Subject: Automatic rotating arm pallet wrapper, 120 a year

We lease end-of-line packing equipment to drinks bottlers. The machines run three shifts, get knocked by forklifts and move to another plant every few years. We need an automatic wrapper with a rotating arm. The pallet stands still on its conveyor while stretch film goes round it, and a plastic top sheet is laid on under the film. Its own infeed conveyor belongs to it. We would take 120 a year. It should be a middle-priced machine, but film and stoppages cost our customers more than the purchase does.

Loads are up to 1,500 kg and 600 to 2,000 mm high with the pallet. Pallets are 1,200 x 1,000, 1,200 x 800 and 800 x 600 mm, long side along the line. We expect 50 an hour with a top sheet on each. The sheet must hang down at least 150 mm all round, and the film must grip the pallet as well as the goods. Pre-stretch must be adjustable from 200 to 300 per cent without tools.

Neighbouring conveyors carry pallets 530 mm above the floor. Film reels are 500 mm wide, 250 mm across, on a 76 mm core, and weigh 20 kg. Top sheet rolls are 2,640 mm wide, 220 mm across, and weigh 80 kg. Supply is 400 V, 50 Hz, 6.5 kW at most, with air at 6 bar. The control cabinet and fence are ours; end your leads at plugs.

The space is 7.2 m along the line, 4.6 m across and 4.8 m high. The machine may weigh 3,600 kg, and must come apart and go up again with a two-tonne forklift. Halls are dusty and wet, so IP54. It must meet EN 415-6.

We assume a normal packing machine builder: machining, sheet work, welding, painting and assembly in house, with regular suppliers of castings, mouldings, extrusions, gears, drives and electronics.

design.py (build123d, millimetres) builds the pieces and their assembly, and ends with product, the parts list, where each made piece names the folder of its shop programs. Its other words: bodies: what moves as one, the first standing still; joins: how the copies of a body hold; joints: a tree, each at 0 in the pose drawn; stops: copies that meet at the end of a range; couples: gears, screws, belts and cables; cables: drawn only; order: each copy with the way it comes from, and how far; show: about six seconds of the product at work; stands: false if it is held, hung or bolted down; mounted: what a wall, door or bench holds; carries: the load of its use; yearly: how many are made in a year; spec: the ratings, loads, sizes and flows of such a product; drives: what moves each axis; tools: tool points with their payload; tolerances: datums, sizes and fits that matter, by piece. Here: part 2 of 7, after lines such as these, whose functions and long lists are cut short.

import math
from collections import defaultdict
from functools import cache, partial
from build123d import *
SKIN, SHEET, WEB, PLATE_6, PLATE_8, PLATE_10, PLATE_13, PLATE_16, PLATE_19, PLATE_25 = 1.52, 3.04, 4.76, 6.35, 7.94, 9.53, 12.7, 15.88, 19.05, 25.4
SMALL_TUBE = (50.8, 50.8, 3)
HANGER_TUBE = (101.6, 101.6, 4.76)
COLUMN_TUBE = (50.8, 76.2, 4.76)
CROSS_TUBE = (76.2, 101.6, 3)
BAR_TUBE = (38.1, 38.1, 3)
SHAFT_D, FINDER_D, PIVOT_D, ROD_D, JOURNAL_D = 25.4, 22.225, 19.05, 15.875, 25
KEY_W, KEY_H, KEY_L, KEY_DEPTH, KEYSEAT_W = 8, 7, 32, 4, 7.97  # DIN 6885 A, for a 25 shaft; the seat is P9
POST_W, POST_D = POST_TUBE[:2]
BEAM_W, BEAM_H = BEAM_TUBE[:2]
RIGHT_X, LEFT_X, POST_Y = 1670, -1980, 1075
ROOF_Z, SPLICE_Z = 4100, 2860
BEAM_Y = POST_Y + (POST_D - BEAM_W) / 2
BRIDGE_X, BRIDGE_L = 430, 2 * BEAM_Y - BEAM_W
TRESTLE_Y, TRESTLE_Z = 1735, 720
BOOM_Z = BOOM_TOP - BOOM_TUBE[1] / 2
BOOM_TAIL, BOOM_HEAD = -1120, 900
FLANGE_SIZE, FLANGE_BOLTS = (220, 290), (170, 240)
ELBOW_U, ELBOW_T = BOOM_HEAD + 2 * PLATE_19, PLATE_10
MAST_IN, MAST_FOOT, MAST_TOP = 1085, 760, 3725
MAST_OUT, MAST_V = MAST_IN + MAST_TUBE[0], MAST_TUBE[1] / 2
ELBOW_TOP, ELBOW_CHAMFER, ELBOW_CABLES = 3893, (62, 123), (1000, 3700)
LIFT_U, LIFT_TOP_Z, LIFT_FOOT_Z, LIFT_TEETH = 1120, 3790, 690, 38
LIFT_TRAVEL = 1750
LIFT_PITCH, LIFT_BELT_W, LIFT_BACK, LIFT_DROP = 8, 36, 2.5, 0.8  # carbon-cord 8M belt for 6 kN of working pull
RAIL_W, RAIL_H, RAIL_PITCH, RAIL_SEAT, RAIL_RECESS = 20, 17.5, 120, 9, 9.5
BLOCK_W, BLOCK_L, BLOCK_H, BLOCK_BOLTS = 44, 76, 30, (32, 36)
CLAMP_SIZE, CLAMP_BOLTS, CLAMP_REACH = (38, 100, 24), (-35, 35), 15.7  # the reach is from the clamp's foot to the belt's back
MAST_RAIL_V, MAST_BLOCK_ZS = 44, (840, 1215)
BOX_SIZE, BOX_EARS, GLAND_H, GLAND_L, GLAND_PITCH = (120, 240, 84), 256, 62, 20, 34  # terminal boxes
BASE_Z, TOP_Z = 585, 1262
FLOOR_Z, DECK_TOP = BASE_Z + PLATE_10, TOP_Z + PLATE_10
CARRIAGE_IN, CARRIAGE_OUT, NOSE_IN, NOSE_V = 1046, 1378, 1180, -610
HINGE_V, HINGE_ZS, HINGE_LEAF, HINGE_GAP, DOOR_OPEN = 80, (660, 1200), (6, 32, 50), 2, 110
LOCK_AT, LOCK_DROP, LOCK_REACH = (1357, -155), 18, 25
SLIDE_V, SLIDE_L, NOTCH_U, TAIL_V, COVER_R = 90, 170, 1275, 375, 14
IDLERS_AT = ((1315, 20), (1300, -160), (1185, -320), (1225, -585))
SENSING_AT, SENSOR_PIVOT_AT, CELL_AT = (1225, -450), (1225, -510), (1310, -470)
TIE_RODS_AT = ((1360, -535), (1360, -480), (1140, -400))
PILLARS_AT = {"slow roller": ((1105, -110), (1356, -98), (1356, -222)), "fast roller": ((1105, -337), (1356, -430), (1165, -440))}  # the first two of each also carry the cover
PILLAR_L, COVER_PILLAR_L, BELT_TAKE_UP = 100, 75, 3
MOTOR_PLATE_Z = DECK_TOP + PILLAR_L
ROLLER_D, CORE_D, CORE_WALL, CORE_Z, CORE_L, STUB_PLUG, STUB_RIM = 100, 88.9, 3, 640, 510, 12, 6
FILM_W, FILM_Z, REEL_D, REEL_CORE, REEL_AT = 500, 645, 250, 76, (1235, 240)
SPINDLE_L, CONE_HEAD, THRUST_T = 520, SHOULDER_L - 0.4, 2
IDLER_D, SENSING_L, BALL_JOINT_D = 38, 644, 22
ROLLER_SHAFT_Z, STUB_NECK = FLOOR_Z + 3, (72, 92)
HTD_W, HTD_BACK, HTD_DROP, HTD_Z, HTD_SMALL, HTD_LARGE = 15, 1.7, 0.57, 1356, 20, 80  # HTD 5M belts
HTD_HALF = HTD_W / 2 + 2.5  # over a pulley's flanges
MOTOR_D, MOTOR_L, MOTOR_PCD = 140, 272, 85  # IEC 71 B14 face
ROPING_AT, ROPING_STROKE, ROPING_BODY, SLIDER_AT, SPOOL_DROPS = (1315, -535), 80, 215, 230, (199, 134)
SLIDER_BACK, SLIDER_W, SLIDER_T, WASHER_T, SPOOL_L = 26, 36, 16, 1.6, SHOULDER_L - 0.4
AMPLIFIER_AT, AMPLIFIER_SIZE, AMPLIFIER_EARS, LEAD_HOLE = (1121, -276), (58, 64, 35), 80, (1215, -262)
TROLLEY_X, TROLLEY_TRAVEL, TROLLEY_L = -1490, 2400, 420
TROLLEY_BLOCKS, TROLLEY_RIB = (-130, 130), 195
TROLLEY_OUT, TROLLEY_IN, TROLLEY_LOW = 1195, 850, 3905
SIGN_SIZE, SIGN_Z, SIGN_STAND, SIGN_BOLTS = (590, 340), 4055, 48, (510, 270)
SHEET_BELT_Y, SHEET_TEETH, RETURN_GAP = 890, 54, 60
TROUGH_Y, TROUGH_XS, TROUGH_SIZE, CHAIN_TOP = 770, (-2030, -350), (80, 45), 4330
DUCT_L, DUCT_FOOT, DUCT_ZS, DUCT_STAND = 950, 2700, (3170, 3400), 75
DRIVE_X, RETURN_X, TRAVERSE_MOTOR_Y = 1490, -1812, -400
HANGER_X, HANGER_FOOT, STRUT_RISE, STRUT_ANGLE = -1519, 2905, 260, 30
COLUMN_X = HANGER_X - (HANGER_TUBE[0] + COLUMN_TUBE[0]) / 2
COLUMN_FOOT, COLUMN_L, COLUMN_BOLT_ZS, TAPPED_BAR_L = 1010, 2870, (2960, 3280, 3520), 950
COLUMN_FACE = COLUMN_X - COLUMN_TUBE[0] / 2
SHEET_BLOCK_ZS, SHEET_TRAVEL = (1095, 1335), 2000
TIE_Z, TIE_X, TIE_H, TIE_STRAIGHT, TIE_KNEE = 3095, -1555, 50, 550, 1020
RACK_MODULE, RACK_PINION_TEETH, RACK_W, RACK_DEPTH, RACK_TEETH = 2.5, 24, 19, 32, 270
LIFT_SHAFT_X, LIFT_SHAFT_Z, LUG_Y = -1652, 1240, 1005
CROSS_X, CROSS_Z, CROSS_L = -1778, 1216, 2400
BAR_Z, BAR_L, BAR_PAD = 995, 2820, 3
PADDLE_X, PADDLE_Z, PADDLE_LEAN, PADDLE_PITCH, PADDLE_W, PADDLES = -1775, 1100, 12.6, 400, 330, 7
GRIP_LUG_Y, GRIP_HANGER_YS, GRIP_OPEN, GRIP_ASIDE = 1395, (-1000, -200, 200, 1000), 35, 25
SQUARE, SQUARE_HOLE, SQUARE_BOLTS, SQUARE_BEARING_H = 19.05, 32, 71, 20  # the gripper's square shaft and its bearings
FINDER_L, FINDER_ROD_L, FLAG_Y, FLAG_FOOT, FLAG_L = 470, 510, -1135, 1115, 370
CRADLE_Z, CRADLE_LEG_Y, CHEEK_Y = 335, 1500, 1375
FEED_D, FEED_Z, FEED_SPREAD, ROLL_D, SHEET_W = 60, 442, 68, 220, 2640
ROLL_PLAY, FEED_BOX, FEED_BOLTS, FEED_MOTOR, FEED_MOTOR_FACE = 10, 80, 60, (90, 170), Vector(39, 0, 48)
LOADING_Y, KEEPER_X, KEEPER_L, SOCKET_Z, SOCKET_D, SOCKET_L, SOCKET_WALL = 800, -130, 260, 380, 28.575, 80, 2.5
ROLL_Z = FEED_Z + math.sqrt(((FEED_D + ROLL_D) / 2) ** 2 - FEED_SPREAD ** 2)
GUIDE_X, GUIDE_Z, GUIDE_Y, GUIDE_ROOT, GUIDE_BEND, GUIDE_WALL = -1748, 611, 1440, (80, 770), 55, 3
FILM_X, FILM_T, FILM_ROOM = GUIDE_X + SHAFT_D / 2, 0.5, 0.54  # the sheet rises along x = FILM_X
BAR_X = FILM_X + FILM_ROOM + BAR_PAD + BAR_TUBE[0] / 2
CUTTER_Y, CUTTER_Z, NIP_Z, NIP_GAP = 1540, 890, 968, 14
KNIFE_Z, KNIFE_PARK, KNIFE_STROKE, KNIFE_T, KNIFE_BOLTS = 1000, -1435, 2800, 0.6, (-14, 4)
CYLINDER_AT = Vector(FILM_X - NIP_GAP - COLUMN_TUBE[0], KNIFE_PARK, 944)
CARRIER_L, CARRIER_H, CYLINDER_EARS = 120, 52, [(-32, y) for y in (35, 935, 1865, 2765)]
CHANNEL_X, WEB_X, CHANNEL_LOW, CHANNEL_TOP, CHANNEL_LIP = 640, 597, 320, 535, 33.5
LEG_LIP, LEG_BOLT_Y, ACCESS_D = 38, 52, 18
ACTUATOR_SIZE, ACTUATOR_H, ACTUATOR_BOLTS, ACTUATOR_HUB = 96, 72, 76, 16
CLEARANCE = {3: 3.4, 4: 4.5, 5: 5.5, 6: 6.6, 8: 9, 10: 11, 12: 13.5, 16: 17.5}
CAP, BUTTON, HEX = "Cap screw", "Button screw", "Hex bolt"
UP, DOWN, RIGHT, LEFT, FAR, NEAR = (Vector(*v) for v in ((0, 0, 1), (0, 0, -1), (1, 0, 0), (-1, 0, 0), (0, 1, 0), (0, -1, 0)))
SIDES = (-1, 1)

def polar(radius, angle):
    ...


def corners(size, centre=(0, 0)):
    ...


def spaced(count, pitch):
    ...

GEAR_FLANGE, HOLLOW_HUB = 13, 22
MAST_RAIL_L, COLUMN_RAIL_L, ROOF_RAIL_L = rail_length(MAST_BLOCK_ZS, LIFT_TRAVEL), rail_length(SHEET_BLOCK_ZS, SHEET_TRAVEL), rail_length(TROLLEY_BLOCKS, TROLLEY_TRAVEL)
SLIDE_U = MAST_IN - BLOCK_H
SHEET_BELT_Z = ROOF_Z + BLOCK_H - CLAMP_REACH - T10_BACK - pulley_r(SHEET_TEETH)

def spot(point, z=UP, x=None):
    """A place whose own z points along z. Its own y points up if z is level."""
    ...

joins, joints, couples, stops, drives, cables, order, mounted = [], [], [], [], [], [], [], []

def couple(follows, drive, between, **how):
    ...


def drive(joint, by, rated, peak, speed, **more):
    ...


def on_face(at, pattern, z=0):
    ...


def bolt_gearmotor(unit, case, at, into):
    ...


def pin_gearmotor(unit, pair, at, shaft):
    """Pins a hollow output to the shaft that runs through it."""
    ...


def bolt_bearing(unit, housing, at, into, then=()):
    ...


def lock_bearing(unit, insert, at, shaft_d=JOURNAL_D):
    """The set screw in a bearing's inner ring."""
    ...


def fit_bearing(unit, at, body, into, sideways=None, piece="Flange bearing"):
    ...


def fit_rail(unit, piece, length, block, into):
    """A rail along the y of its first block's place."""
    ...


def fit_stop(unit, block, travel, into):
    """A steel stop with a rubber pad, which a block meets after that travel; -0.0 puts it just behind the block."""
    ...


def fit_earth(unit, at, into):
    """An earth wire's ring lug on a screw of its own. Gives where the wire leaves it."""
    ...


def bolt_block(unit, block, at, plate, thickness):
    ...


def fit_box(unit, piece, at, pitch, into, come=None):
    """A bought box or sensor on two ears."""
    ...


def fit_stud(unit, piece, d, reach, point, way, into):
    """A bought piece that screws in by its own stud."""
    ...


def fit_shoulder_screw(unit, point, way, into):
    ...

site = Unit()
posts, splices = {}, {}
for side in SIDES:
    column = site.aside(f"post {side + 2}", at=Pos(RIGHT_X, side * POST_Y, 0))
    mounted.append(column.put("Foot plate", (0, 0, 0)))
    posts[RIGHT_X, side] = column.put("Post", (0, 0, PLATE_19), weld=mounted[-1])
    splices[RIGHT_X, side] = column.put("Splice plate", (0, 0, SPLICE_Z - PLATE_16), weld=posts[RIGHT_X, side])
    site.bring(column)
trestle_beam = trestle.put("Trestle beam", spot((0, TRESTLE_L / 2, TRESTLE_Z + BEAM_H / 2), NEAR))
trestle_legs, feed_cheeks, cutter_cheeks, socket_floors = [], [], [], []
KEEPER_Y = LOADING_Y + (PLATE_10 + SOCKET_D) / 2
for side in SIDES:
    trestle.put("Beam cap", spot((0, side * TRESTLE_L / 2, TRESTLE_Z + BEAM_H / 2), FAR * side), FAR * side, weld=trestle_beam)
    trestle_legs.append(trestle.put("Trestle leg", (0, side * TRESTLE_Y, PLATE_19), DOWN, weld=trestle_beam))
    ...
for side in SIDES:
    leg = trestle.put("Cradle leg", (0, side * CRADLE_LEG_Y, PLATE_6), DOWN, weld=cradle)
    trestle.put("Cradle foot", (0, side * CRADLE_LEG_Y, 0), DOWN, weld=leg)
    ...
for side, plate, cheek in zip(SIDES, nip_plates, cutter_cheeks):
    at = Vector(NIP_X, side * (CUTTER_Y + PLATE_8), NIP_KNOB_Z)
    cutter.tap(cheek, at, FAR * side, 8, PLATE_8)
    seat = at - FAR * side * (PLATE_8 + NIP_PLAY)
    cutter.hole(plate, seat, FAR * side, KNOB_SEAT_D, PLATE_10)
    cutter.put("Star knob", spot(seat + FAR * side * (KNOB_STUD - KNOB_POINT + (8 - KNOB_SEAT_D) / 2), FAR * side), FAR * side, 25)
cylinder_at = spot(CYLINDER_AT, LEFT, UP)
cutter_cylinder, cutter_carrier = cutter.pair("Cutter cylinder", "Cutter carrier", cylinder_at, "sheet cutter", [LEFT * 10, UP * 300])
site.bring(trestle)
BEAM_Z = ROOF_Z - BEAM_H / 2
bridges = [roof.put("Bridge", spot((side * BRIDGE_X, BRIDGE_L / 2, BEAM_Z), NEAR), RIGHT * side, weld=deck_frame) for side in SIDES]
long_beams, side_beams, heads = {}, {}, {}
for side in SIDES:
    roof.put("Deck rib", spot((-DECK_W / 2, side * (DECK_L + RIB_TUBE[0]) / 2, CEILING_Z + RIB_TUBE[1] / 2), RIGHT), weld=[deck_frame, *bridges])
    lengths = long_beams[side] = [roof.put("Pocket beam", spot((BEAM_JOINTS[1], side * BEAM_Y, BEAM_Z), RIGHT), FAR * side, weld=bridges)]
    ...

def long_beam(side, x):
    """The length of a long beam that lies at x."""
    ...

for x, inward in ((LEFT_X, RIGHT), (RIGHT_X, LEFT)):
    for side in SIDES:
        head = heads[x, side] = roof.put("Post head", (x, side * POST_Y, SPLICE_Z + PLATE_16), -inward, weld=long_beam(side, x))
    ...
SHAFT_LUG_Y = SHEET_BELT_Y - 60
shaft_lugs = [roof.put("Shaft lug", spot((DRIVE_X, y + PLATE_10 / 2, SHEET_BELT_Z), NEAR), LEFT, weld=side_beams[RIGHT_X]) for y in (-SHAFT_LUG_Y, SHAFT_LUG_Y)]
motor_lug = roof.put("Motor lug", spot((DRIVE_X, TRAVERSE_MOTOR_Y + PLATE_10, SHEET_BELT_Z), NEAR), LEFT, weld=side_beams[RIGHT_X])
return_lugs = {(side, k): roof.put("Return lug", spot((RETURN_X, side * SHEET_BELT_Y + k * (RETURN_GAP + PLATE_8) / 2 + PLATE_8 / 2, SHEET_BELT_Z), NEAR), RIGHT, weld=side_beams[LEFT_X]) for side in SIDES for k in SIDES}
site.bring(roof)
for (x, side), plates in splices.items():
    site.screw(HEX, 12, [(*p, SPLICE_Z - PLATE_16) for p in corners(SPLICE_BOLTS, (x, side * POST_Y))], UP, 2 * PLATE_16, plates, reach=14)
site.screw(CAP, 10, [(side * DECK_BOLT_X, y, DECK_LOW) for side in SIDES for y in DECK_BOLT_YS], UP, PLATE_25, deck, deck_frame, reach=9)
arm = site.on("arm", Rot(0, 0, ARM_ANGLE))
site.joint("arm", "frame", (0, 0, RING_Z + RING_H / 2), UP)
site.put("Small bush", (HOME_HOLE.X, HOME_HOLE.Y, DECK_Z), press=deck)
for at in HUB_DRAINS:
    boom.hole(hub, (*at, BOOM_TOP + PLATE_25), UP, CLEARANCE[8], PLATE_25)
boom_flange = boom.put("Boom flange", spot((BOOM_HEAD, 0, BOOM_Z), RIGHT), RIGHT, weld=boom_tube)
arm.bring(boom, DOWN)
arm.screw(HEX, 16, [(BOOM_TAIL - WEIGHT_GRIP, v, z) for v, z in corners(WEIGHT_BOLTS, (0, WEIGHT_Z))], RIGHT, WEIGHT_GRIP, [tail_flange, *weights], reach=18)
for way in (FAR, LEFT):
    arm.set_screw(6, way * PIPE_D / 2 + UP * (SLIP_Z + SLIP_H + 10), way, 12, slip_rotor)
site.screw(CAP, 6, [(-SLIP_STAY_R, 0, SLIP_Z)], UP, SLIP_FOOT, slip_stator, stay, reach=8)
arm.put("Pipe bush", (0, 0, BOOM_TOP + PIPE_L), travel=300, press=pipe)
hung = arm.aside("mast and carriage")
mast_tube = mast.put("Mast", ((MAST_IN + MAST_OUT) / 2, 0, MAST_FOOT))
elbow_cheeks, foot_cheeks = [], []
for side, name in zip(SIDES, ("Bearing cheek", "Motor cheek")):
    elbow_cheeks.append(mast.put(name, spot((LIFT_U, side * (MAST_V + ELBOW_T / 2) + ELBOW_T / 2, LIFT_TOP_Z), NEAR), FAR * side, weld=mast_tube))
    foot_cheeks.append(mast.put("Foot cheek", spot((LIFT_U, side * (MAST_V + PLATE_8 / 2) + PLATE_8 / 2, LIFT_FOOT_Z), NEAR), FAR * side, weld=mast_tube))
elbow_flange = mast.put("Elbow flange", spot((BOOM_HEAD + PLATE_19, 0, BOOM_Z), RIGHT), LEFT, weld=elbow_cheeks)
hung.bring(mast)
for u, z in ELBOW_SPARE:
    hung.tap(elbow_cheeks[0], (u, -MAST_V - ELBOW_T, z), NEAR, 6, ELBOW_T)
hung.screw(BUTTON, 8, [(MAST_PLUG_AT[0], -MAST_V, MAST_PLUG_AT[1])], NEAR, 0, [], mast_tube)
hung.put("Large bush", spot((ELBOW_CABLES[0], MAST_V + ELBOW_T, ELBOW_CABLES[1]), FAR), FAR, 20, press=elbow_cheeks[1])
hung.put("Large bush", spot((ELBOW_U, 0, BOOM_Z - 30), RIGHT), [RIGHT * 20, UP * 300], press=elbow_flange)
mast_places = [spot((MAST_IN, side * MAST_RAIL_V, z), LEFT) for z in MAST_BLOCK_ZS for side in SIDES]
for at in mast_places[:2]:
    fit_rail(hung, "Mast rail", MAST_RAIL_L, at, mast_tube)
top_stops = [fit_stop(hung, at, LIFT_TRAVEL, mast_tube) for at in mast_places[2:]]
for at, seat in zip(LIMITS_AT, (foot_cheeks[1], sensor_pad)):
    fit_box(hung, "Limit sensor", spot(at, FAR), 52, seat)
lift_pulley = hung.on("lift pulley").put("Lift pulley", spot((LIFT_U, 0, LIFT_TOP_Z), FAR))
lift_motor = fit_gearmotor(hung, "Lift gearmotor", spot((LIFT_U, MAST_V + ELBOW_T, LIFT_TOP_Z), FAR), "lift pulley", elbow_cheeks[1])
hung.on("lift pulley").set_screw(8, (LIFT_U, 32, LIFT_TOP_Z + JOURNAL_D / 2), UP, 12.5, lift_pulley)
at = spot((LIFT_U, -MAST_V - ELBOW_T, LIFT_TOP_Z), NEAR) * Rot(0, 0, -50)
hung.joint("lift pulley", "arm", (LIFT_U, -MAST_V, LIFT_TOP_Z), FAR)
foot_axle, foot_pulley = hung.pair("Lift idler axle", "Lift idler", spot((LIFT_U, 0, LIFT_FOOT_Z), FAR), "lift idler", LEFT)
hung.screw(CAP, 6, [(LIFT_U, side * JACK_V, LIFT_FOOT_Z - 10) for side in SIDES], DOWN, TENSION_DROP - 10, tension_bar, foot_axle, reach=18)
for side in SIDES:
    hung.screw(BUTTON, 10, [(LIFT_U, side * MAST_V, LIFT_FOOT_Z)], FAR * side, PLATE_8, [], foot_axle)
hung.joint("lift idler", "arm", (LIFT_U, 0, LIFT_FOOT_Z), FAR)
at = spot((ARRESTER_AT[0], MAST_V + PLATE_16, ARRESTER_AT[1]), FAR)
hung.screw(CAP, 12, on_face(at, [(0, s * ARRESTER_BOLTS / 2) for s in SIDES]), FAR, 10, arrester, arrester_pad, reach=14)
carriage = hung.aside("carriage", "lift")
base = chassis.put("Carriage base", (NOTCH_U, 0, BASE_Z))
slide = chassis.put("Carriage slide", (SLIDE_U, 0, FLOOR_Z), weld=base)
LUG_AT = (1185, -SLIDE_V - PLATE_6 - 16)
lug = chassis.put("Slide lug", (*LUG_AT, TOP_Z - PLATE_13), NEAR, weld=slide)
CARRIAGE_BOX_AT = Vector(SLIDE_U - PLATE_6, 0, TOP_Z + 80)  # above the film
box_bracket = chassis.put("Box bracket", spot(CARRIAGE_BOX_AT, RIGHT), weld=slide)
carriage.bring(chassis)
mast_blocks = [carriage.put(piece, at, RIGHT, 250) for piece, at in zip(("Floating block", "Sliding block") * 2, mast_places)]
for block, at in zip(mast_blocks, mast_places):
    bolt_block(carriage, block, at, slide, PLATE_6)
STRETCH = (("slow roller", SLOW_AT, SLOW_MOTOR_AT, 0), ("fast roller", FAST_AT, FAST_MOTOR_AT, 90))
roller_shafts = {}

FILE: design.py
for name, at, _, turn in STRETCH:
    seat = Pos(*at, FLOOR_Z) * Rot(0, 0, turn)
    insert = fit_bearing(carriage, seat, name, base, piece="Inch bearing")
    roller = carriage.aside(name + " with stubs", name, Pos(*at, CORE_Z))
    core = roller.put("Roller core", (0, 0, 0))
    roller.put("Lower stub", spot((0, 0, 0), DOWN), DOWN, glue=core)
    stub = roller.put("Upper stub", (0, 0, CORE_L), glue=core)
    roller_shafts[name] = roller.put("Roller shaft", (0, 0, ROLLER_SHAFT_Z - CORE_Z), travel=700)
    roller.pin(40, (0, 0, CORE_L + sum(STUB_NECK) / 2), FAR, [stub, roller_shafts[name]])
    roller.put("Roller sleeve", (0, 0, FILM_Z - CORE_Z), travel=750, glue=core)
    carriage.bring(roller)
    lock_bearing(carriage.on(name), insert, seat, SHAFT_D)
    carriage.joint(name, "lift", (*at, TOP_Z), UP)

# Idlers' axles and tie rods hold the two plates apart
spacers = []
for k, at in enumerate(IDLERS_AT):
    spacers.append((at, carriage.pair("Idler axle", "Idler", (*at, FLOOR_Z), f"idler {k + 1}")[0]))
    carriage.joint(f"idler {k + 1}", "lift", (*at, FILM_Z + FILM_W / 2), UP)
spacers += [(at, carriage.put("Tie rod", (*at, FLOOR_Z))) for at in TIE_RODS_AT]
for at, spacer in spacers:
    carriage.screw(BUTTON, 8, [(*at, FLOOR_Z)], DOWN, PLATE_10, base, spacer, reach=12)

# Roping: two cylinders push free spools against the film's edges
roping = {}
for name, z, way, drop in zip(("lower roping", "upper roping"), (FLOOR_Z, TOP_Z), (UP, DOWN), SPOOL_DROPS):
    group = carriage.aside(name + " unit", at=spot((*ROPING_AT, z), way))
    barrel, rod = roping[name] = group.pair("Roping cylinder", "Roping rod", (0, 0, 0), name)
    moving = group.on(name)
    slider = moving.put("Roping slider", (0, 0, SLIDER_AT))
    moving.put("Large washer", (0, 0, SLIDER_AT + SLIDER_T), travel=20)
    moving.screw(BUTTON, 6, [(0, 0, SLIDER_AT)], UP, SLIDER_T + WASHER_T, slider, rod, reach=7)
    strap = moving.put("Roping strap", spot((-SLIDER_BACK, 0, SLIDER_AT + 8), LEFT), LEFT)
    moving.screw(BUTTON, 5, [(-SLIDER_BACK, s * 11, SLIDER_AT + 8) for s in SIDES], LEFT, PLATE_8, strap, slider, reach=10)
    at = Vector(-SLIDER_BACK - PLATE_8, 0, SLIDER_AT + 8 - drop)
    group.on(name + " spool").put("Roping spool", spot(at, LEFT), LEFT)
    fit_shoulder_screw(moving, at, LEFT, strap)
    group.joint(name, "lift", (0, 0, ROPING_BODY), UP, "slide", range=[0, ROPING_STROKE])
    group.joint(name + " spool", name, at + LEFT * SPOOL_L / 2, LEFT)
    stops += [{"joint": name, "at": end, "between": [rod, barrel]} for end in (0, ROPING_STROKE)]
    drive(name, [barrel, rod], 410, 480, 200)
    carriage.bring(group, UP, 700)
carriage.screw(BUTTON, 8, [(*ROPING_AT, FLOOR_Z)], DOWN, PLATE_10, base, roping["lower roping"][0], reach=12)

# The sensing roller's axle stands in a ball joint below, and is held above by an arm on two ball bearings, whose lever loads the cell
# The arm swings only as far as the cell gives, 0.2, so it has no joint
carriage.put("Ball joint", (*SENSING_AT, BASE_Z), travel=30, press=base)
lid = carriage.aside("carriage top")
top = lid.put("Carriage top", (NOTCH_U, 0, TOP_Z))
BUSH_H, BUSH_FLANGE, BUSH_BOLT_R, SENSOR_ARM_Z, CELL_H = 42, 6, 33.5, TOP_Z - 22, 44
bush = lid.put("Sensor bush", (*SENSOR_PIVOT_AT, DECK_TOP))
lid.screw(CAP, 5, [(SENSOR_PIVOT_AT[0] + x, SENSOR_PIVOT_AT[1] + y, DECK_TOP) for x, y in (polar(BUSH_BOLT_R, a) for a in (90, 210, 330))], UP, BUSH_FLANGE, bush, top, reach=6)
lid.put("Sensor bearing", (*SENSOR_PIVOT_AT, DECK_TOP + 4), press=bush)
lid.put("Bearing spacer", (*SENSOR_PIVOT_AT, DECK_TOP + 16))
lid.put("Sensor bearing", (*SENSOR_PIVOT_AT, DECK_TOP + BUSH_H - 12), press=bush)
cell = lid.put("Load cell", (*CELL_AT, DECK_TOP))
lid.screw(BUTTON, 6, [(CELL_AT[0], CELL_AT[1] + s * 7, DECK_TOP) for s in SIDES], DOWN, PLATE_10, top, cell, reach=8.4)
sensing = lid.aside("sensing arm")
lever_way = (Vector(CELL_AT) - Vector(SENSOR_PIVOT_AT)).normalized()
pivot = sensing.put("Sensor pivot", spot((*SENSOR_PIVOT_AT, SENSOR_ARM_Z), UP, lever_way))
sensor_arm = sensing.put("Sensor arm", (*SENSOR_PIVOT_AT, SENSOR_ARM_Z), DOWN, weld=pivot)
sensing_axle, _ = sensing.pair("Sensing axle", "Sensing roller", (*SENSING_AT, SENSOR_ARM_Z - SENSING_L), "sensing roller", DOWN)
sensing.screw(BUTTON, 10, [(*SENSING_AT, SENSOR_ARM_Z)], UP, PLATE_10, sensor_arm, sensing_axle, reach=15)
sensing.joint("sensing roller", "lift", (*SENSING_AT, FILM_Z + FILM_W / 2), UP)
lid.bring(sensing, DOWN)
lid.put("Shim ring", (*SENSOR_PIVOT_AT, DECK_TOP + BUSH_H), travel=40)
lever = lid.put("Sensor lever", (*SENSOR_PIVOT_AT, DECK_TOP + CELL_H))
lid.pin(40, (*SENSOR_PIVOT_AT, DECK_TOP + CELL_H + PLATE_13 / 2), lever_way.cross(UP), [lever, pivot])
lid.screw(CAP, 6, [(*CELL_AT, DECK_TOP + CELL_H)], UP, PLATE_13, lever, cell, reach=9)
fit_box(lid, "Load cell amplifier", spot((*AMPLIFIER_AT, DECK_TOP)), AMPLIFIER_EARS, top)  # sealed, since the cover has gaps round the motors
carriage.bring(lid, UP, 750)
for at, spacer in spacers + [(ROPING_AT, roping["upper roping"][0])]:
    carriage.screw(BUTTON, 8, [(*at, TOP_Z)], UP, PLATE_10, top, spacer, reach=12)
carriage.screw(BUTTON, 8, [(LUG_AT[0] + s * 20, LUG_AT[1] - 2, TOP_Z) for s in SIDES], UP, PLATE_10, top, lug, reach=12)

# Each roller has its own motor and a 4 : 1 toothed belt. Each motor's plate slides on slots along its belt
cover_posts, roller_pulleys = [], {}
for name, at, _, turn in STRETCH:
    seat = Pos(*at, DECK_TOP) * Rot(0, 0, turn)
    lock_bearing(carriage.on(name), fit_bearing(carriage, seat, name, top, piece="Inch bearing"), seat, SHAFT_D)
    turning = carriage.on(name, Pos(*at, HTD_Z))
    turning.put("Key 8x7x32", spot((SHAFT_D / 2 - KEY_DEPTH, 0, -11), RIGHT), RIGHT, 10, press=roller_shafts[name])
    roller_pulleys[name] = turning.put("Roller pulley", (0, 0, 0))
    turning.set_screw(6, (-SHAFT_D / 2, 0, -20), LEFT, 25 - SHAFT_D / 2, roller_pulleys[name])
for name, at, motor_at, _ in STRETCH:
    title = name.split()[0].capitalize()
    motors = carriage.aside(name + " motor on its plate")
    motor_plate = motors.put(f"{title} motor plate", (NOTCH_U, 0, MOTOR_PLATE_Z))
    face = Pos(*motor_at, MOTOR_PLATE_Z + PLATE_6) * Rot(0, 0, 180)
    motor = motors.pair("Stretch motor", "Stretch motor shaft", face, name + " motor")
    motors.screw(BUTTON, 6, on_face(face, [polar(MOTOR_PCD / 2, 45 + 90 * k) for k in range(4)]), DOWN, PLATE_6, motor_plate, motor[0])
    turning = motors.on(name + " motor", Pos(*motor_at, HTD_Z) * Rot(0, 0, 180))
    small = turning.put("Motor pulley", (0, 0, 0), DOWN)
    end_washer = turning.put("Pulley washer", (0, 0, -HTD_HALF - WEB), DOWN, 20)
    turning.screw(BUTTON, 5, [(0, 0, 1 - HTD_HALF)], DOWN, WEB + 1, end_washer, motor[1], reach=8)
    motors.joint(name + " motor", "lift", (*motor_at, MOTOR_PLATE_Z + 20), UP)
    drive(name, motor, 14.5, 30, 2100)
    pillars = [(point, fit_stud(carriage, "Motor pillar", 8, 9, (*point, DECK_TOP), UP, top)) for point in PILLARS_AT[name]]
    carriage.bring(motors)
    belt = carriage.put(f"{title} belt", spot((*at, HTD_Z), UP, Vector(*motor_at) - Vector(*at)), "threaded")  # an endless belt, laid on as the motor plate comes down
    couple(name + " motor", name, [small, roller_pulleys[name]], belt=belt)
    for point, pillar in pillars[:2]:
        carriage.tap(pillar, (*point, MOTOR_PLATE_Z), UP, 8, 10)
        cover_posts.append((point, carriage.put("Cover pillar", (*point, MOTOR_PLATE_Z + PLATE_6), travel=20)))
    carriage.screw(HEX, 8, [(*pillars[2][0], MOTOR_PLATE_Z)], UP, PLATE_6, [], pillars[2][1], reach=9)
LID_Z = MOTOR_PLATE_Z + PLATE_6 + COVER_PILLAR_L
cover = carriage.aside("carriage cover")
cover_lid = cover.put("Cover lid", (NOTCH_U, 0, LID_Z))
outer_skirt = cover.put("Outer skirt", (NOTCH_U, 0, DECK_TOP), DOWN, weld=cover_lid)
cover.put("Inner skirt", (NOTCH_U, 0, DECK_TOP), DOWN, weld=[cover_lid, outer_skirt])
cover.put("Small bush", (*LEAD_HOLE, LID_Z + SKIN), press=cover_lid)
carriage.bring(cover)
for at, post in cover_posts:
    carriage.screw(BUTTON, 8, [(*at, LID_Z)], UP, SKIN, cover_lid, post)

# The guard is a door for threading the film. Its lock opens only at standstill, and no drive starts until it is shut
lock = fit_box(carriage, "Door lock", spot((*LOCK_AT, TOP_Z), DOWN), 76, top)
DOOR_FACE = CARRIAGE_OUT + SHEET
door = carriage.aside("carriage door")
leaf = door.on("door")
door_post = door.put("Door post", spot((CARRIAGE_OUT, 0, BASE_Z), RIGHT))
hinges = [door.pair("Door hinge", "Door hinge leaf", Pos(DOOR_FACE + HINGE_LEAF[0], HINGE_V, z), "door", RIGHT) for z in HINGE_ZS]
guard = leaf.put("Carriage guard", spot((DOOR_FACE - SKIN, 0, BASE_Z), RIGHT), LEFT)
for z, (fixed, moving) in zip(HINGE_ZS, hinges):
    door.screw(BUTTON, 4, [(DOOR_FACE, HINGE_V + 25, z + s * 15) for s in SIDES], LEFT, SHEET, door_post, fixed, reach=4.5)
    leaf.screw(BUTTON, 4, [(DOOR_FACE, HINGE_V - 25, z + s * 15) for s in SIDES], LEFT, SKIN, guard, moving)
at = spot((DOOR_FACE - SKIN, LOCK_AT[1], TOP_Z - LOCK_DROP), LEFT)
tongue = leaf.put("Lock tongue", at, LEFT)
leaf.screw(BUTTON, 4, on_face(at, [(s * 17, 0) for s in SIDES]), RIGHT, SKIN, guard, tongue)
carriage.bring(door, RIGHT)
for z, plate in ((BASE_Z, base), (TOP_Z, top)):
    carriage.screw(BUTTON, 5, [(CARRIAGE_OUT, HINGE_V + v, z + PLATE_10 / 2) for v in (12, 40)], RIGHT, SHEET, door_post, plate, reach=8)
carriage.joint("door", "lift", (DOOR_FACE + HINGE_LEAF[0], HINGE_V, HINGE_ZS[0]), UP, range=[0, DOOR_OPEN], holds_by=[tongue, lock])
stops += [{"joint": "door", "at": 0, "between": [tongue, lock]}, {"joint": "door", "at": DOOR_OPEN, "between": hinges[0][::-1]}]
EYE_AT = Vector(1105, -200, TOP_Z)
fit_box(carriage, "Photocell", spot(EYE_AT, DOWN), 52, top)

carriage_box = spot(CARRIAGE_BOX_AT, LEFT, UP)
fit_box(carriage, "Terminal box", carriage_box, BOX_EARS, box_bracket)

# The reel drops over two cones that turn with it; its weight presses the lower one on a steel washer, which brakes it
spindle = carriage.put("Reel spindle", (*REEL_AT, FLOOR_Z))
carriage.screw(HEX, 12, [(*REEL_AT, FLOOR_Z)], DOWN, PLATE_10, base, spindle, reach=18)
carriage.put("Thrust washer", (*REEL_AT, FLOOR_Z), travel=650)
lower_cone = carriage.on("reel").put("Lower cone", (*REEL_AT, FILM_Z), travel=650)
carriage.on("reel top").put("Upper cone", (*REEL_AT, FLOOR_Z + SPINDLE_L))
fit_shoulder_screw(carriage, (*REEL_AT, FLOOR_Z + SPINDLE_L), UP, spindle)
carriage.on("reel").put("Film reel", (*REEL_AT, FILM_Z), travel=650, rests=lower_cone)
carriage.joint("reel", "lift", (*REEL_AT, FILM_Z), UP, lifts_off=True)
carriage.joint("reel top", "lift", (*REEL_AT, FLOOR_Z + SPINDLE_L), UP)

hung.bring(carriage, DOWN, 1100)
low_stops = [fit_stop(hung, at, -0.0, mast_tube) for at in mast_places[:2]]
at = spot((SLIDE_U, 0, sum(MAST_BLOCK_ZS) / 2), RIGHT)
lift_clamp = hung.on("lift").put("Lift clamp", at, [UP * 560, LEFT * 100])
hung.on("lift").screw(BUTTON, 8, on_face(at, [(0, y) for y in spaced(6, 40)]), LEFT, PLATE_6, slide, lift_clamp, reach=9)
lift_belt = hung.put("Lift belt", spot((LIFT_U, 0, LIFT_FOOT_Z), FAR, UP), "threaded")
hung.joint("lift", "arm", (MAST_IN, 0, sum(MAST_BLOCK_ZS) / 2), UP, "slide", range=[0, LIFT_TRAVEL])
stops += [{"joint": "lift", "at": 0, "between": [mast_blocks[1], low_stops[1]]}, {"joint": "lift", "at": LIFT_TRAVEL, "between": [mast_blocks[3], top_stops[1]]}]
couple("lift pulley", "lift", [lift_pulley, lift_clamp], belt=lift_belt, ratio=360 / (LIFT_PITCH * LIFT_TEETH))
couple("lift idler", "lift pulley", [foot_pulley, lift_pulley], belt=lift_belt)
drive("lift", lift_motor, 2900, 5500, 175, brake=True)
elbow_cover = hung.put("Elbow cover", spot((LIFT_U, 0, LIFT_TOP_Z), NEAR))
for side, cheek in zip(SIDES, elbow_cheeks):
    hung.screw(BUTTON, 4, [(u, side * (MAST_V + ELBOW_T / 2), ELBOW_TOP) for u in (980, 1170)], UP, SKIN, elbow_cover, cheek, reach=6)
ARM_BOX_AT = Vector(MAST_OUT, 0, 3450)
fit_box(hung, "Bus module", spot(ARM_BOX_AT, RIGHT), 116, mast_tube)
MAST_EARTH = fit_earth(hung, spot((MAST_OUT, -25, ARM_BOX_AT.Z - 130), RIGHT), mast_tube)

arm.bring(hung, RIGHT, 150)
arm.screw(CAP, 16, [(BOOM_HEAD + PLATE_19, v, z) for v, z in corners(FLANGE_BOLTS, (0, BOOM_Z))], LEFT, PLATE_19, boom_flange, elbow_flange, reach=15)
# With the mast set plumb and bolted, the two dowel holes are reamed through both flanges at once
for side in SIDES:
    at = Vector(BOOM_HEAD + PLATE_19, side * FLANGE_BOLTS[0] / 2, BOOM_Z)
    arm.hole([boom_flange, elbow_flange], at + RIGHT * (PLATE_19 + 1), RIGHT, 10, 2 * PLATE_19 + 2)
    arm.put("Dowel 10x30", spot(at + LEFT * 15, RIGHT), LEFT, 50, press=[boom_flange, elbow_flange])


# ---------------------------------------------------------------- top sheet unit: trolleys and their drive

traverse = site.on("sheet traverse")
HANGER_FACE = HANGER_X + HANGER_TUBE[0] / 2
DUCT_AT = Vector(HANGER_FACE + DUCT_STAND + SMALL_TUBE[0] / 2, BEAM_Y + 28, DUCT_FOOT)
trolley_tops, hangers, belt_clamps = {}, {}, {}
# Two sensors see the rear trolley at its ends; the arm turns only while the first does
TROLLEY_LIMITS_AT = [Vector(x, BEAM_Y + BEAM_W / 2, BEAM_Z) for x in (TROLLEY_X - 240, TROLLEY_X + TROLLEY_TRAVEL + 270)]
for at in TROLLEY_LIMITS_AT:
    fit_box(site, "Limit sensor", spot(at, FAR), 52, long_beam(1, at.X))
for side in SIDES:
    roof_places = [spot((TROLLEY_X + x, side * BEAM_Y, ROOF_Z), UP, NEAR) for x in TROLLEY_BLOCKS]
    fit_rail(site, "Roof rail", ROOF_RAIL_L, roof_places[0], partial(long_beam, side))
    blocks = [traverse.put("Guide block", at, [LEFT * 350, UP * 100]) for at in roof_places[::-1]][::-1]
    for block, at, travel in zip(blocks, roof_places, (-0.0, TROLLEY_TRAVEL)):
        stops.append({"joint": "sheet traverse", "at": abs(travel), "between": [block, fit_stop(site, at, travel, partial(long_beam, side))]})
    out = FAR * side
    trolley = traverse.aside(f"trolley {side + 2}")
    back = trolley.put("Trolley back", spot((TROLLEY_X, side * TROLLEY_OUT, SIGN_Z), out))
    trolley_tops[side] = trolley.put("Trolley top", spot((TROLLEY_X, side * BEAM_Y, ROOF_Z + BLOCK_H), UP, RIGHT * side), -out, weld=back)
    bottom = trolley.put("Trolley bottom", spot((TROLLEY_X, side * BEAM_Y, TROLLEY_LOW), UP, RIGHT * side), -out, weld=back)
    for x in (-TROLLEY_RIB, TROLLEY_RIB):
        trolley.put("Trolley rib", spot((TROLLEY_X + x + side * PLATE_10 / 2, side * TROLLEY_OUT, ROOF_Z + BLOCK_H + PLATE_13), LEFT * side), weld=[back, trolley_tops[side]])
    hangers[side] = trolley.put("Hanger", (HANGER_X, side * BEAM_Y, HANGER_FOOT), DOWN, weld=bottom)
    lean = Vector(math.sin(math.radians(STRUT_ANGLE)), 0, math.cos(math.radians(STRUT_ANGLE)))
    trolley.put("Hanger strut", spot((HANGER_X + HANGER_TUBE[0] / 2, side * BEAM_Y, TROLLEY_LOW - STRUT_RISE), lean, FAR.cross(lean)), (RIGHT + DOWN).normalized(), weld=[hangers[side], bottom])
    stud_points = [(TROLLEY_X + x, SIGN_Z + s * SIGN_BOLTS[1] / 2) for x in spaced(3, SIGN_BOLTS[0] / 2) for s in SIDES]
    studs = [trolley.put("Cover stud", spot((x, side * (TROLLEY_OUT + PLATE_10), z), out), out, weld=back) for x, z in stud_points]
    duct_studs = [trolley.put("Duct stud", spot((HANGER_FACE, DUCT_AT.Y, z), RIGHT), RIGHT, weld=hangers[side]) for z in DUCT_ZS if side > 0]
    traverse.bring(trolley, out, 500)
    for block, at in zip(blocks, roof_places):
        bolt_block(traverse, block, at, trolley_tops[side], PLATE_13)
    face = side * (TROLLEY_OUT + PLATE_10 + SIGN_STAND)
    sign = traverse.put("Trolley cover", spot((TROLLEY_X, face + side * SKIN, SIGN_Z), -out), out)
    for (x, z), stud in zip(stud_points, studs):
        traverse.screw(BUTTON, 6, [(x, face, z)], out, SKIN, sign, stud, reach=8)
    at = spot((TROLLEY_X, side * SHEET_BELT_Y, ROOF_Z + BLOCK_H), DOWN, FAR)
    belt_clamps[side] = traverse.put("Belt clamp", at, DOWN)
    traverse.screw(CAP, 6, on_face(at, [(0, y) for y in CLAMP_BOLTS]), UP, PLATE_13, trolley_tops[side], belt_clamps[side], reach=9)
site.joint("sheet traverse", "frame", (TROLLEY_X, BEAM_Y, ROOF_Z + RAIL_H), RIGHT, "slide", range=[0, TROLLEY_TRAVEL], after={"sheet lift": 1600})

# One gearmotor turns a cross shaft with a toothed belt to each trolley
DRIVE_SHAFT_L, PULLEY_HUB = 2 * SHEET_BELT_Y + 40, 32
line = site.aside("traverse shaft")
turning = line.on("traverse shaft")
drive_shaft = turning.put("Traverse shaft", spot((DRIVE_X, DRIVE_SHAFT_L / 2, SHEET_BELT_Z), NEAR))
motor_at = spot((DRIVE_X, TRAVERSE_MOTOR_Y, SHEET_BELT_Z), NEAR, LEFT)
traverse_motor = line.pair("Traverse gearmotor", "Traverse gearmotor output", motor_at, "traverse shaft", NEAR, 700)
pin_gearmotor(turning, traverse_motor, motor_at, drive_shaft)
shaft_bearings, drive_pulleys = [], {}
for side in SIDES:
    at = spot((DRIVE_X, side * (SHAFT_LUG_Y - PLATE_10 / 2), SHEET_BELT_Z), NEAR * side)
    housing, insert = line.pair("Inch bearing", "Inch bearing insert", at, "traverse shaft", FAR * side, 200)
    lock_bearing(turning, insert, at, SHAFT_D)
    shaft_bearings.append((housing, at))
    drive_pulleys[side] = turning.put("Traverse pulley", spot((DRIVE_X, side * SHEET_BELT_Y, SHEET_BELT_Z), NEAR * side), FAR * side)
    turning.pin(50, (DRIVE_X, side * (SHEET_BELT_Y - PULLEY_HUB), SHEET_BELT_Z), UP, [drive_pulleys[side], drive_shaft])
site.bring(line)
bolt_gearmotor(site, traverse_motor[0], motor_at, motor_lug)
site.joint("traverse shaft", "frame", (DRIVE_X, 0, SHEET_BELT_Z), FAR)
for side, (housing, at), shaft_lug in zip(SIDES, shaft_bearings, shaft_lugs):
    bolt_bearing(site, housing, at, shaft_lug)
    name = f"return pulley {(side + 3) // 2}"
    axle, pulley = site.pair("Return axle", "Return pulley", spot((RETURN_X, side * SHEET_BELT_Y, SHEET_BELT_Z), FAR), name, travel=200)
    for k in SIDES:
        site.screw(BUTTON, 10, [(RETURN_X, side * SHEET_BELT_Y + k * RETURN_GAP / 2, SHEET_BELT_Z)], FAR * k, PLATE_8, return_lugs[side, k], axle)
    site.joint(name, "frame", (RETURN_X, side * SHEET_BELT_Y, SHEET_BELT_Z), FAR)
    belt = site.put("Traverse belt", spot((RETURN_X, side * SHEET_BELT_Y, SHEET_BELT_Z), NEAR), "threaded")
    couple(name, "traverse shaft", [pulley, drive_pulleys[side]], belt=belt)
couple("traverse shaft", "sheet traverse", [drive_pulleys[1], belt_clamps[1]], belt=belt, ratio=360 / (10 * SHEET_TEETH))
drive("sheet traverse", traverse_motor, 680, 1300, 400, brake=True)

# ---------------------------------------------------------------- top sheet unit: gripper beam and columns

gantry = traverse.aside("columns and gripper beam")
beam = gantry.on("sheet lift")
welded = beam.aside("gripper beam")
CROSS_FACE, PAD_X = CROSS_X + CROSS_TUBE[0] / 2, COLUMN_FACE - BLOCK_H - PLATE_13
cross_tube = welded.put("Cross beam", spot((CROSS_X, CROSS_L / 2, CROSS_Z), NEAR))
slide_pads, lift_lugs = {}, {}
for side, name in zip(SIDES, ("Lift bearing lug", "Lift motor lug")):
    spacer = welded.put("Pad spacer", spot((CROSS_FACE, side * BEAM_Y, CROSS_Z), RIGHT), RIGHT, weld=cross_tube)
    slide_pads[side] = welded.put("Slide pad", spot((PAD_X, side * BEAM_Y, sum(SHEET_BLOCK_ZS) / 2), RIGHT), RIGHT, weld=spacer)
    lift_lugs[side] = welded.put(name, spot((LIFT_SHAFT_X, side * (LUG_Y + PLATE_10 / 2) + PLATE_10 / 2, LIFT_SHAFT_Z), NEAR), RIGHT, weld=cross_tube)
finder = welded.put("Finder arm", spot((CROSS_X, -CROSS_L / 2, CROSS_Z), NEAR), NEAR, weld=cross_tube)
FINDER_AT = Vector(CROSS_X + FINDER_L - 28, -CROSS_L / 2 - PLATE_13 - FINDER_D / 2, CROSS_Z + 50 - FINDER_ROD_L)
finder_rod = welded.put("Finder rod", FINDER_AT, NEAR, weld=finder)
welded.put("Flag rod", (CROSS_X - (CROSS_TUBE[0] + PIVOT_D) / 2, FLAG_Y, FLAG_FOOT), LEFT, weld=cross_tube)
chain_bracket = welded.put("Chain bracket", spot((CROSS_X, CROSS_L / 2 + PLATE_6, CROSS_Z), NEAR), FAR, weld=cross_tube)
grip_plates = [(y, welded.put("Gripper hanger", spot((PADDLE_X, y + PLATE_13 / 2, PADDLE_Z), NEAR), DOWN, weld=cross_tube)) for y in GRIP_HANGER_YS]
grip_bar = welded.put("Gripper bar", spot((BAR_X, BAR_L / 2, BAR_Z), NEAR), DOWN, weld=[plate for _, plate in grip_plates])
grip_plates += [(y, welded.put("Gripper lug", spot((PADDLE_X, y + PLATE_13 / 2, PADDLE_Z), NEAR), weld=grip_bar)) for y in (GRIP_LUG_Y, -GRIP_LUG_Y)]
beam.bring(welded)
paddle_way = RIGHT.rotate(Axis.Y, -PADDLE_LEAN)


def square_place(y, way):
    """A place on the gripper's shaft."""
    return spot((PADDLE_X, y, PADDLE_Z), way, paddle_way)


def fit_square_unit(fixed, moving, y, way):
    """A bought unit whose moving part has a square bore."""
    at = spot((PADDLE_X, y, PADDLE_Z), way)
    pair = [beam.copy(fixed, at), beam.on("sheet gripper").copy(moving, square_place(y, way))]
    beam.step(pair, way, 100)
    return at, pair


# The bearings swivel, and shift on their screws: they are tightened in line on the shaft
for y, plate in grip_plates[:len(GRIP_HANGER_YS)]:
    at, (housing, _) = fit_square_unit("Square bearing", "Square bearing insert", y + PLATE_13 / 2, FAR)
    points = on_face(at, [(0, s * SQUARE_BOLTS / 2) for s in SIDES])
    for point in points:
        beam.hole(housing, point + FAR * 8, FAR, 8, 8)
    beam.step([beam.copy("Large washer", spot(point + FAR * 8, FAR)) for point in points], FAR, 20)
    beam.screw(CAP, 6, points, FAR, 8 + WASHER_T, [], plate, reach=12)
for y in spaced(PADDLES, PADDLE_PITCH):
    beam.put("Gripper pad", spot((BAR_X - BAR_TUBE[0] / 2, y, BAR_Z), LEFT), LEFT, 100, glue=grip_bar)

# The open gripper comes down GRIP_ASIDE clear of the sheet's standing end and then traverses up to it; the paddles pinch 20 of it against the bar
grip = gantry.on("sheet gripper")
GRIP_FACE = GRIP_LUG_Y + PLATE_13 / 2
GRIP_SHAFT_L = 2 * (GRIP_FACE + ACTUATOR_H + ACTUATOR_HUB)
grip_shaft = grip.put("Gripper shaft", square_place(-GRIP_SHAFT_L / 2, FAR), NEAR, GRIP_SHAFT_L + 10)
paddle_root = Vector(PADDLE_X, 0, PADDLE_Z) + paddle_way * SQUARE / 2
PADDLE_L = (FILM_X - paddle_root.X - SHEET * paddle_way.X) / paddle_way.Z
for y in spaced(PADDLES, PADDLE_PITCH):
    way_out = FAR * math.copysign(400, y) if abs(y) > BEAM_Y else RIGHT * 130  # the outer two pass behind the slide pads
    paddle = grip.put("Paddle", spot(paddle_root + FAR * y, paddle_way), [UP * 40, RIGHT * 70, way_out])
    grip.screw(BUTTON, 6, [paddle_root + FAR * (y + s * 90) for s in SIDES], paddle_way, SHEET, paddle, grip_shaft, reach=8, then=[RIGHT * 55, way_out])
grip_actuators = []
for side in SIDES:
    at, pair = fit_square_unit("Gripper actuator", "Gripper actuator shaft", side * GRIP_FACE, FAR * side)
    beam.screw(CAP, 6, on_face(at, corners((ACTUATOR_BOLTS, ACTUATOR_BOLTS))), FAR * side, ACTUATOR_H, pair[0], grip_plates[-1 - (side > 0)][1])
    grip.set_screw(6, paddle_root + FAR * side * (GRIP_FACE + ACTUATOR_H + ACTUATOR_HUB / 2), paddle_way, 18 - SQUARE / 2, pair[1])
    grip_actuators.append(pair)
gantry.joint("sheet gripper", "sheet lift", (PADDLE_X, 0, PADDLE_Z), FAR, range=[0, GRIP_OPEN])
drive("sheet gripper", grip_actuators[0], 40, 40, 90)  # a second actuator at the far end gives as much again, since the shaft twists
beam.put("Rod photocell", spot(FINDER_AT + UP * 140, UP, FAR), DOWN, 200, clamp=finder_rod)
BEAM_BOX_AT = Vector(CROSS_X + 220, CROSS_L / 2, CROSS_Z + 200)
fit_box(beam, "Bus module", spot(BEAM_BOX_AT, NEAR), 116, chain_bracket)

# The beam climbs: a gearmotor, a cross shaft, and a pinion on each column's rack
RACK_Y = BEAM_Y - COLUMN_TUBE[1] / 2

RACK_PITCH, PINION_FACE, PINION_HUB = math.pi * RACK_MODULE, 17, 28
LIFT_SHAFT_L = 2 * (RACK_Y - 1)
line = beam.aside("climbing shaft")
turning = line.on("climbing shaft")
lift_shaft = turning.put("Climbing shaft", spot((LIFT_SHAFT_X, LIFT_SHAFT_L / 2, LIFT_SHAFT_Z), NEAR))
motor_at = spot((LIFT_SHAFT_X, LUG_Y, LIFT_SHAFT_Z), NEAR, UP)
climb_motor = line.pair("Climbing gearmotor", "Climbing gearmotor output", motor_at, "climbing shaft", FAR, 300)
bearing_at = spot((LIFT_SHAFT_X, -LUG_Y, LIFT_SHAFT_Z), FAR)
housing, insert = line.pair("Inch bearing", "Inch bearing insert", bearing_at, "climbing shaft", NEAR, 200)
pin_gearmotor(turning, climb_motor, motor_at, lift_shaft)
lock_bearing(turning, insert, bearing_at, SHAFT_D)
rack_pinions = {}
for side in SIDES:
    rack_pinions[side] = turning.put("Rack pinion", spot((LIFT_SHAFT_X, side * LIFT_SHAFT_L / 2, LIFT_SHAFT_Z), NEAR * side), FAR * side)
    turning.pin(40, (LIFT_SHAFT_X, side * (LIFT_SHAFT_L / 2 - PINION_FACE - PINION_HUB / 2), LIFT_SHAFT_Z), UP, [rack_pinions[side], lift_shaft])
beam.bring(line)
bolt_gearmotor(beam, climb_motor[0], motor_at, lift_lugs[1])
bolt_bearing(beam, housing, bearing_at, lift_lugs[-1])
columns, tapped_bars = {}, {}
TAPPED_BAR_X = COLUMN_X + COLUMN_TUBE[0] / 2 - COLUMN_TUBE[2]
for side in SIDES:
    column = gantry.aside(f"column {side + 2}")
    columns[side] = column.put("Column", (COLUMN_X, side * BEAM_Y, COLUMN_FOOT))
    tapped_bars[side] = column.put("Tapped bar", spot((TAPPED_BAR_X, side * BEAM_Y, COLUMN_FOOT + COLUMN_L - TAPPED_BAR_L / 2), LEFT), travel=TAPPED_BAR_L + 50, weld=columns[side])
    column_places = [spot((COLUMN_FACE, side * BEAM_Y, z), LEFT) for z in SHEET_BLOCK_ZS]
    fit_rail(column, "Column rail", COLUMN_RAIL_L, column_places[0], columns[side])
    blocks = [column.on("sheet lift").put("Guide block", at, DOWN, 400) for at in column_places[::-1]][::-1]
    for block, at, travel in zip(blocks, column_places, (-0.0, SHEET_TRAVEL)):
        stops.append({"joint": "sheet lift", "at": abs(travel), "between": [block, fit_stop(column, at, travel, columns[side])]})
    at = spot((LIFT_SHAFT_X + RACK_MODULE * RACK_PINION_TEETH / 2, side * RACK_Y, LIFT_SHAFT_Z + round(SHEET_TRAVEL / 2 / RACK_PITCH) * RACK_PITCH), NEAR * side, RIGHT)
    rack = column.put("Rack", at, NEAR * side)
    column.screw(CAP, 5, on_face(at, [(18, y) for y in spaced(8, 290)]), NEAR * side, RACK_W, rack, columns[side])
    gantry.bring(column, RIGHT)
    for block, at in zip(blocks, column_places):
        bolt_block(beam, block, at, slide_pads[side], PLATE_13)
gantry.joint("sheet lift", "sheet traverse", (COLUMN_FACE, BEAM_Y, sum(SHEET_BLOCK_ZS) / 2), UP, "slide", range=[0, SHEET_TRAVEL])
gantry.joint("climbing shaft", "sheet lift", (LIFT_SHAFT_X, 0, LIFT_SHAFT_Z), FAR)
couple("climbing shaft", "sheet lift", [rack_pinions[1], rack], ratio=360 / (RACK_PITCH * RACK_PINION_TEETH))
drive("sheet lift", climb_motor, 2000, 3800, 220, brake=True)
traverse.bring(gantry, [LEFT * 25, NEAR * 4200])
SHEET_HOME_AT = Vector(LEFT_X + POST_W / 2, FLAG_Y, FLAG_FOOT + 60)
fit_box(site, "Home sensor", spot(SHEET_HOME_AT, RIGHT, UP), 56, posts[LEFT_X, -1], come=NEAR)  # sees the flag rod when the beam is back and down
for side in SIDES:
    for z in COLUMN_BOLT_ZS:
        traverse.hole(hangers[side], (HANGER_FACE, side * BEAM_Y, z), RIGHT, ACCESS_D, HANGER_TUBE[2])
        traverse.hole(hangers[side], (HANGER_FACE - HANGER_TUBE[0], side * BEAM_Y, z), LEFT, CLEARANCE[10], HANGER_TUBE[2])
    traverse.screw(CAP, 10, [(TAPPED_BAR_X, side * BEAM_Y, z) for z in COLUMN_BOLT_ZS], RIGHT, COLUMN_TUBE[2] + HANGER_TUBE[2], columns[side], tapped_bars[side], reach=12, then=[RIGHT * 120])
tie_plates = [traverse.put("Tie plate", spot((HANGER_FACE, side * BEAM_Y, TIE_Z), RIGHT), RIGHT) for side in SIDES]
tie = traverse.put("Cross tie", (HANGER_FACE + SHEET, 0, TIE_Z), RIGHT)
for side, plate in zip(SIDES, tie_plates):
    traverse.screw(CAP, 5, [(HANGER_FACE, y, z) for y, z in corners((44, 26), (side * BEAM_Y, TIE_Z))], RIGHT, SHEET + PLATE_6, [tie, plate], hangers[side])

# Its cables come along a trough on the roof, and down a duct on the rear hanger
duct = traverse.put("Cable duct", DUCT_AT, RIGHT)
traverse.put("Duct bush", DUCT_AT + UP * DUCT_L, travel=20, press=duct)
for z, stud in zip(DUCT_ZS, duct_studs):
    traverse.hole(duct, (DUCT_AT.X + SMALL_TUBE[0] / 2, DUCT_AT.Y, z), RIGHT, 16, 2 * SMALL_TUBE[2])
    traverse.screw(BUTTON, 8, [(HANGER_FACE + DUCT_STAND, DUCT_AT.Y, z)], RIGHT, SMALL_TUBE[2], duct, stud)
CHAIN_ARM_AT = Vector(TROLLEY_X + 100, SHEET_BELT_Y, ROOF_Z + BLOCK_H + PLATE_13)
chain_arm = traverse.put("Chain arm", spot(CHAIN_ARM_AT, RIGHT))
traverse.screw(CAP, 8, [CHAIN_ARM_AT + FAR * y for y in (15, 50)], UP, WEB, chain_arm, trolley_tops[1])
trough = site.put("Chain trough", spot((TROUGH_XS[0], TROUGH_Y, ROOF_Z), RIGHT))
for x, under in ((LEFT_X, side_beams[LEFT_X]), (-BRIDGE_X, bridges[0])):
    site.screw(BUTTON, 5, [(x, TROUGH_Y, ROOF_Z)], UP, SKIN, trough, under)

# ---------------------------------------------------------------- top sheet unit: roll, feed and cutter

# The roll lies on two rollers. A gearmotor turns the inner one, geared by the controller to the beam's climb
FEED_X, FEED_FACE = LEFT_X + FEED_SPREAD, CHEEK_Y + PLATE_8
feed = site.on("sheet feed")
feed_roller = feed.put("Feed roller", spot((FEED_X, 0, FEED_Z), FAR), [UP * 100, LEFT * 450])
at = spot((FEED_X, -FEED_FACE, FEED_Z), NEAR, LEFT)
housing, insert = site.pair("Inch bearing", "Inch bearing insert", at, "sheet feed", NEAR, 60)
bolt_bearing(site, housing, at, feed_cheeks[0], [NEAR * 40, RIGHT * 300])
lock_bearing(feed, insert, at, SHAFT_D)
feed_motor_at = spot((FEED_X, FEED_FACE, FEED_Z), FAR, RIGHT)
feed_motor = site.pair("Feed gearmotor", "Feed gearmotor output", feed_motor_at, "sheet feed", [FAR * (FEED_BOX + HOLLOW_HUB + 2), RIGHT * 400])
site.screw(CAP, 6, on_face(feed_motor_at, corners((FEED_BOLTS, FEED_BOLTS))), FAR, FEED_BOX, feed_motor[0], feed_cheeks[1], then=[RIGHT * 300])
feed.pin(40, (FEED_X, FEED_FACE + FEED_BOX + HOLLOW_HUB / 2, FEED_Z), UP, [feed_motor[1], feed_roller])
site.joint("sheet feed", "frame", (FEED_X, -FEED_FACE, FEED_Z), FAR)
drive("sheet feed", feed_motor, 4.8, 9, 840)
support_axle, support_roller = site.pair("Support axle", "Support roller", spot((LEFT_X - FEED_SPREAD, 0, FEED_Z), FAR), "roll support", [UP * 100, LEFT * 350])
for side, cheek in zip(SIDES, feed_cheeks):
    site.screw(BUTTON, 10, [(LEFT_X - FEED_SPREAD, side * CHEEK_Y, FEED_Z)], FAR * side, PLATE_8, cheek, support_axle)
site.joint("roll support", "frame", (LEFT_X - FEED_SPREAD, 0, FEED_Z), FAR)

# A hoist sets a new roll on the two loading arms, clear of the trestle; it is rolled in, and two pegs are dropped in behind it
sheet_roll = site.on("sheet roll").put("Sheet roll", spot((LEFT_X, 0, ROLL_Z), FAR), [UP * 20, LEFT * 215, UP * 400])
site.joint("sheet roll", "frame", (LEFT_X, 0, ROLL_Z), FAR)  # it has no axle: its weight presses 450 N on each roller, and it sinks as it empties
couple("sheet roll", "sheet feed", [sheet_roll, feed_roller], friction=True)
couple("roll support", "sheet roll", [support_roller, sheet_roll], friction=True)
for side, floor in zip(SIDES, socket_floors):
    site.put("Keeper peg", (LEFT_X + KEEPER_X, side * KEEPER_Y, SOCKET_Z), travel=120, rests=floor)
SHEET_EYE_AT = Vector(LEFT_X + BEAM_W / 2, SHEET_W / 2 - 70, TRESTLE_Z + 60)
fit_box(site, "Photocell", spot(SHEET_EYE_AT, RIGHT, UP), 52, trestle_beam)  # looks across at the sheet: sag trims the feed and tells of a missed grip
knife = site.on("sheet cutter")
knife_arm = knife.put("Knife arm", cylinder_at, LEFT)
knife.screw(BUTTON, 5, on_face(cylinder_at, [(0, s * 15) for s in SIDES], CARRIER_H), LEFT, SHEET, knife_arm, cutter_carrier, reach=7.5)
at = Pos(FILM_X - 24, KNIFE_PARK, KNIFE_Z)
blade = knife.put("Knife", at, [UP * 5, NEAR * 200])
knife.screw(CAP, 3, on_face(at, [(x, 0) for x in KNIFE_BOLTS]), UP, KNIFE_T, blade, knife_arm, then=[NEAR * 200])
knife_guard = site.put("Knife guard", spot((FILM_X, -CUTTER_Y - PLATE_8, KNIFE_Z), RIGHT), NEAR, 200)
site.screw(BUTTON, 5, [(FILM_X + x, -CUTTER_Y - PLATE_8, KNIFE_Z - 50) for x in (-23, 3)], NEAR, SKIN, knife_guard, cutter_cheeks[0])
site.joint("sheet cutter", "frame", CYLINDER_AT + LEFT * 40, FAR, "slide", range=[0, KNIFE_STROKE], after={"sheet lift": 100})
stops += [{"joint": "sheet cutter", "at": end, "between": [cutter_carrier, cutter_cylinder]} for end in (0, KNIFE_STROKE)]
drive("sheet cutter", [cutter_cylinder, cutter_carrier], 250, 290, 1500)
TRESTLE_BOX_AT = Vector(LEFT_X, 1470, TRESTLE_Z + BEAM_H)
trestle_box = spot(TRESTLE_BOX_AT, UP, LEFT)
fit_box(site, "Terminal box", trestle_box, BOX_EARS, trestle_beam)
ROLL_STOP_AT = Vector(LEFT_X - POST_W / 2, 40 - POST_Y, 1200)
fit_box(site, "Stop button", spot(ROLL_STOP_AT, LEFT), 92, posts[LEFT_X, -1])  # above the roll
site.put("Sheet tail", spot((GUIDE_X, 0, GUIDE_Z), NEAR), "threaded")


# ---------------------------------------------------------------- conveyors


def behind_lip(side, z, along):
    """A nut's way out from behind a channel's lip: to the opening's middle, along it, and out."""
    return [UP * ((CHANNEL_LOW + CHANNEL_TOP) / 2 - z), FAR * along, RIGHT * side * 250]
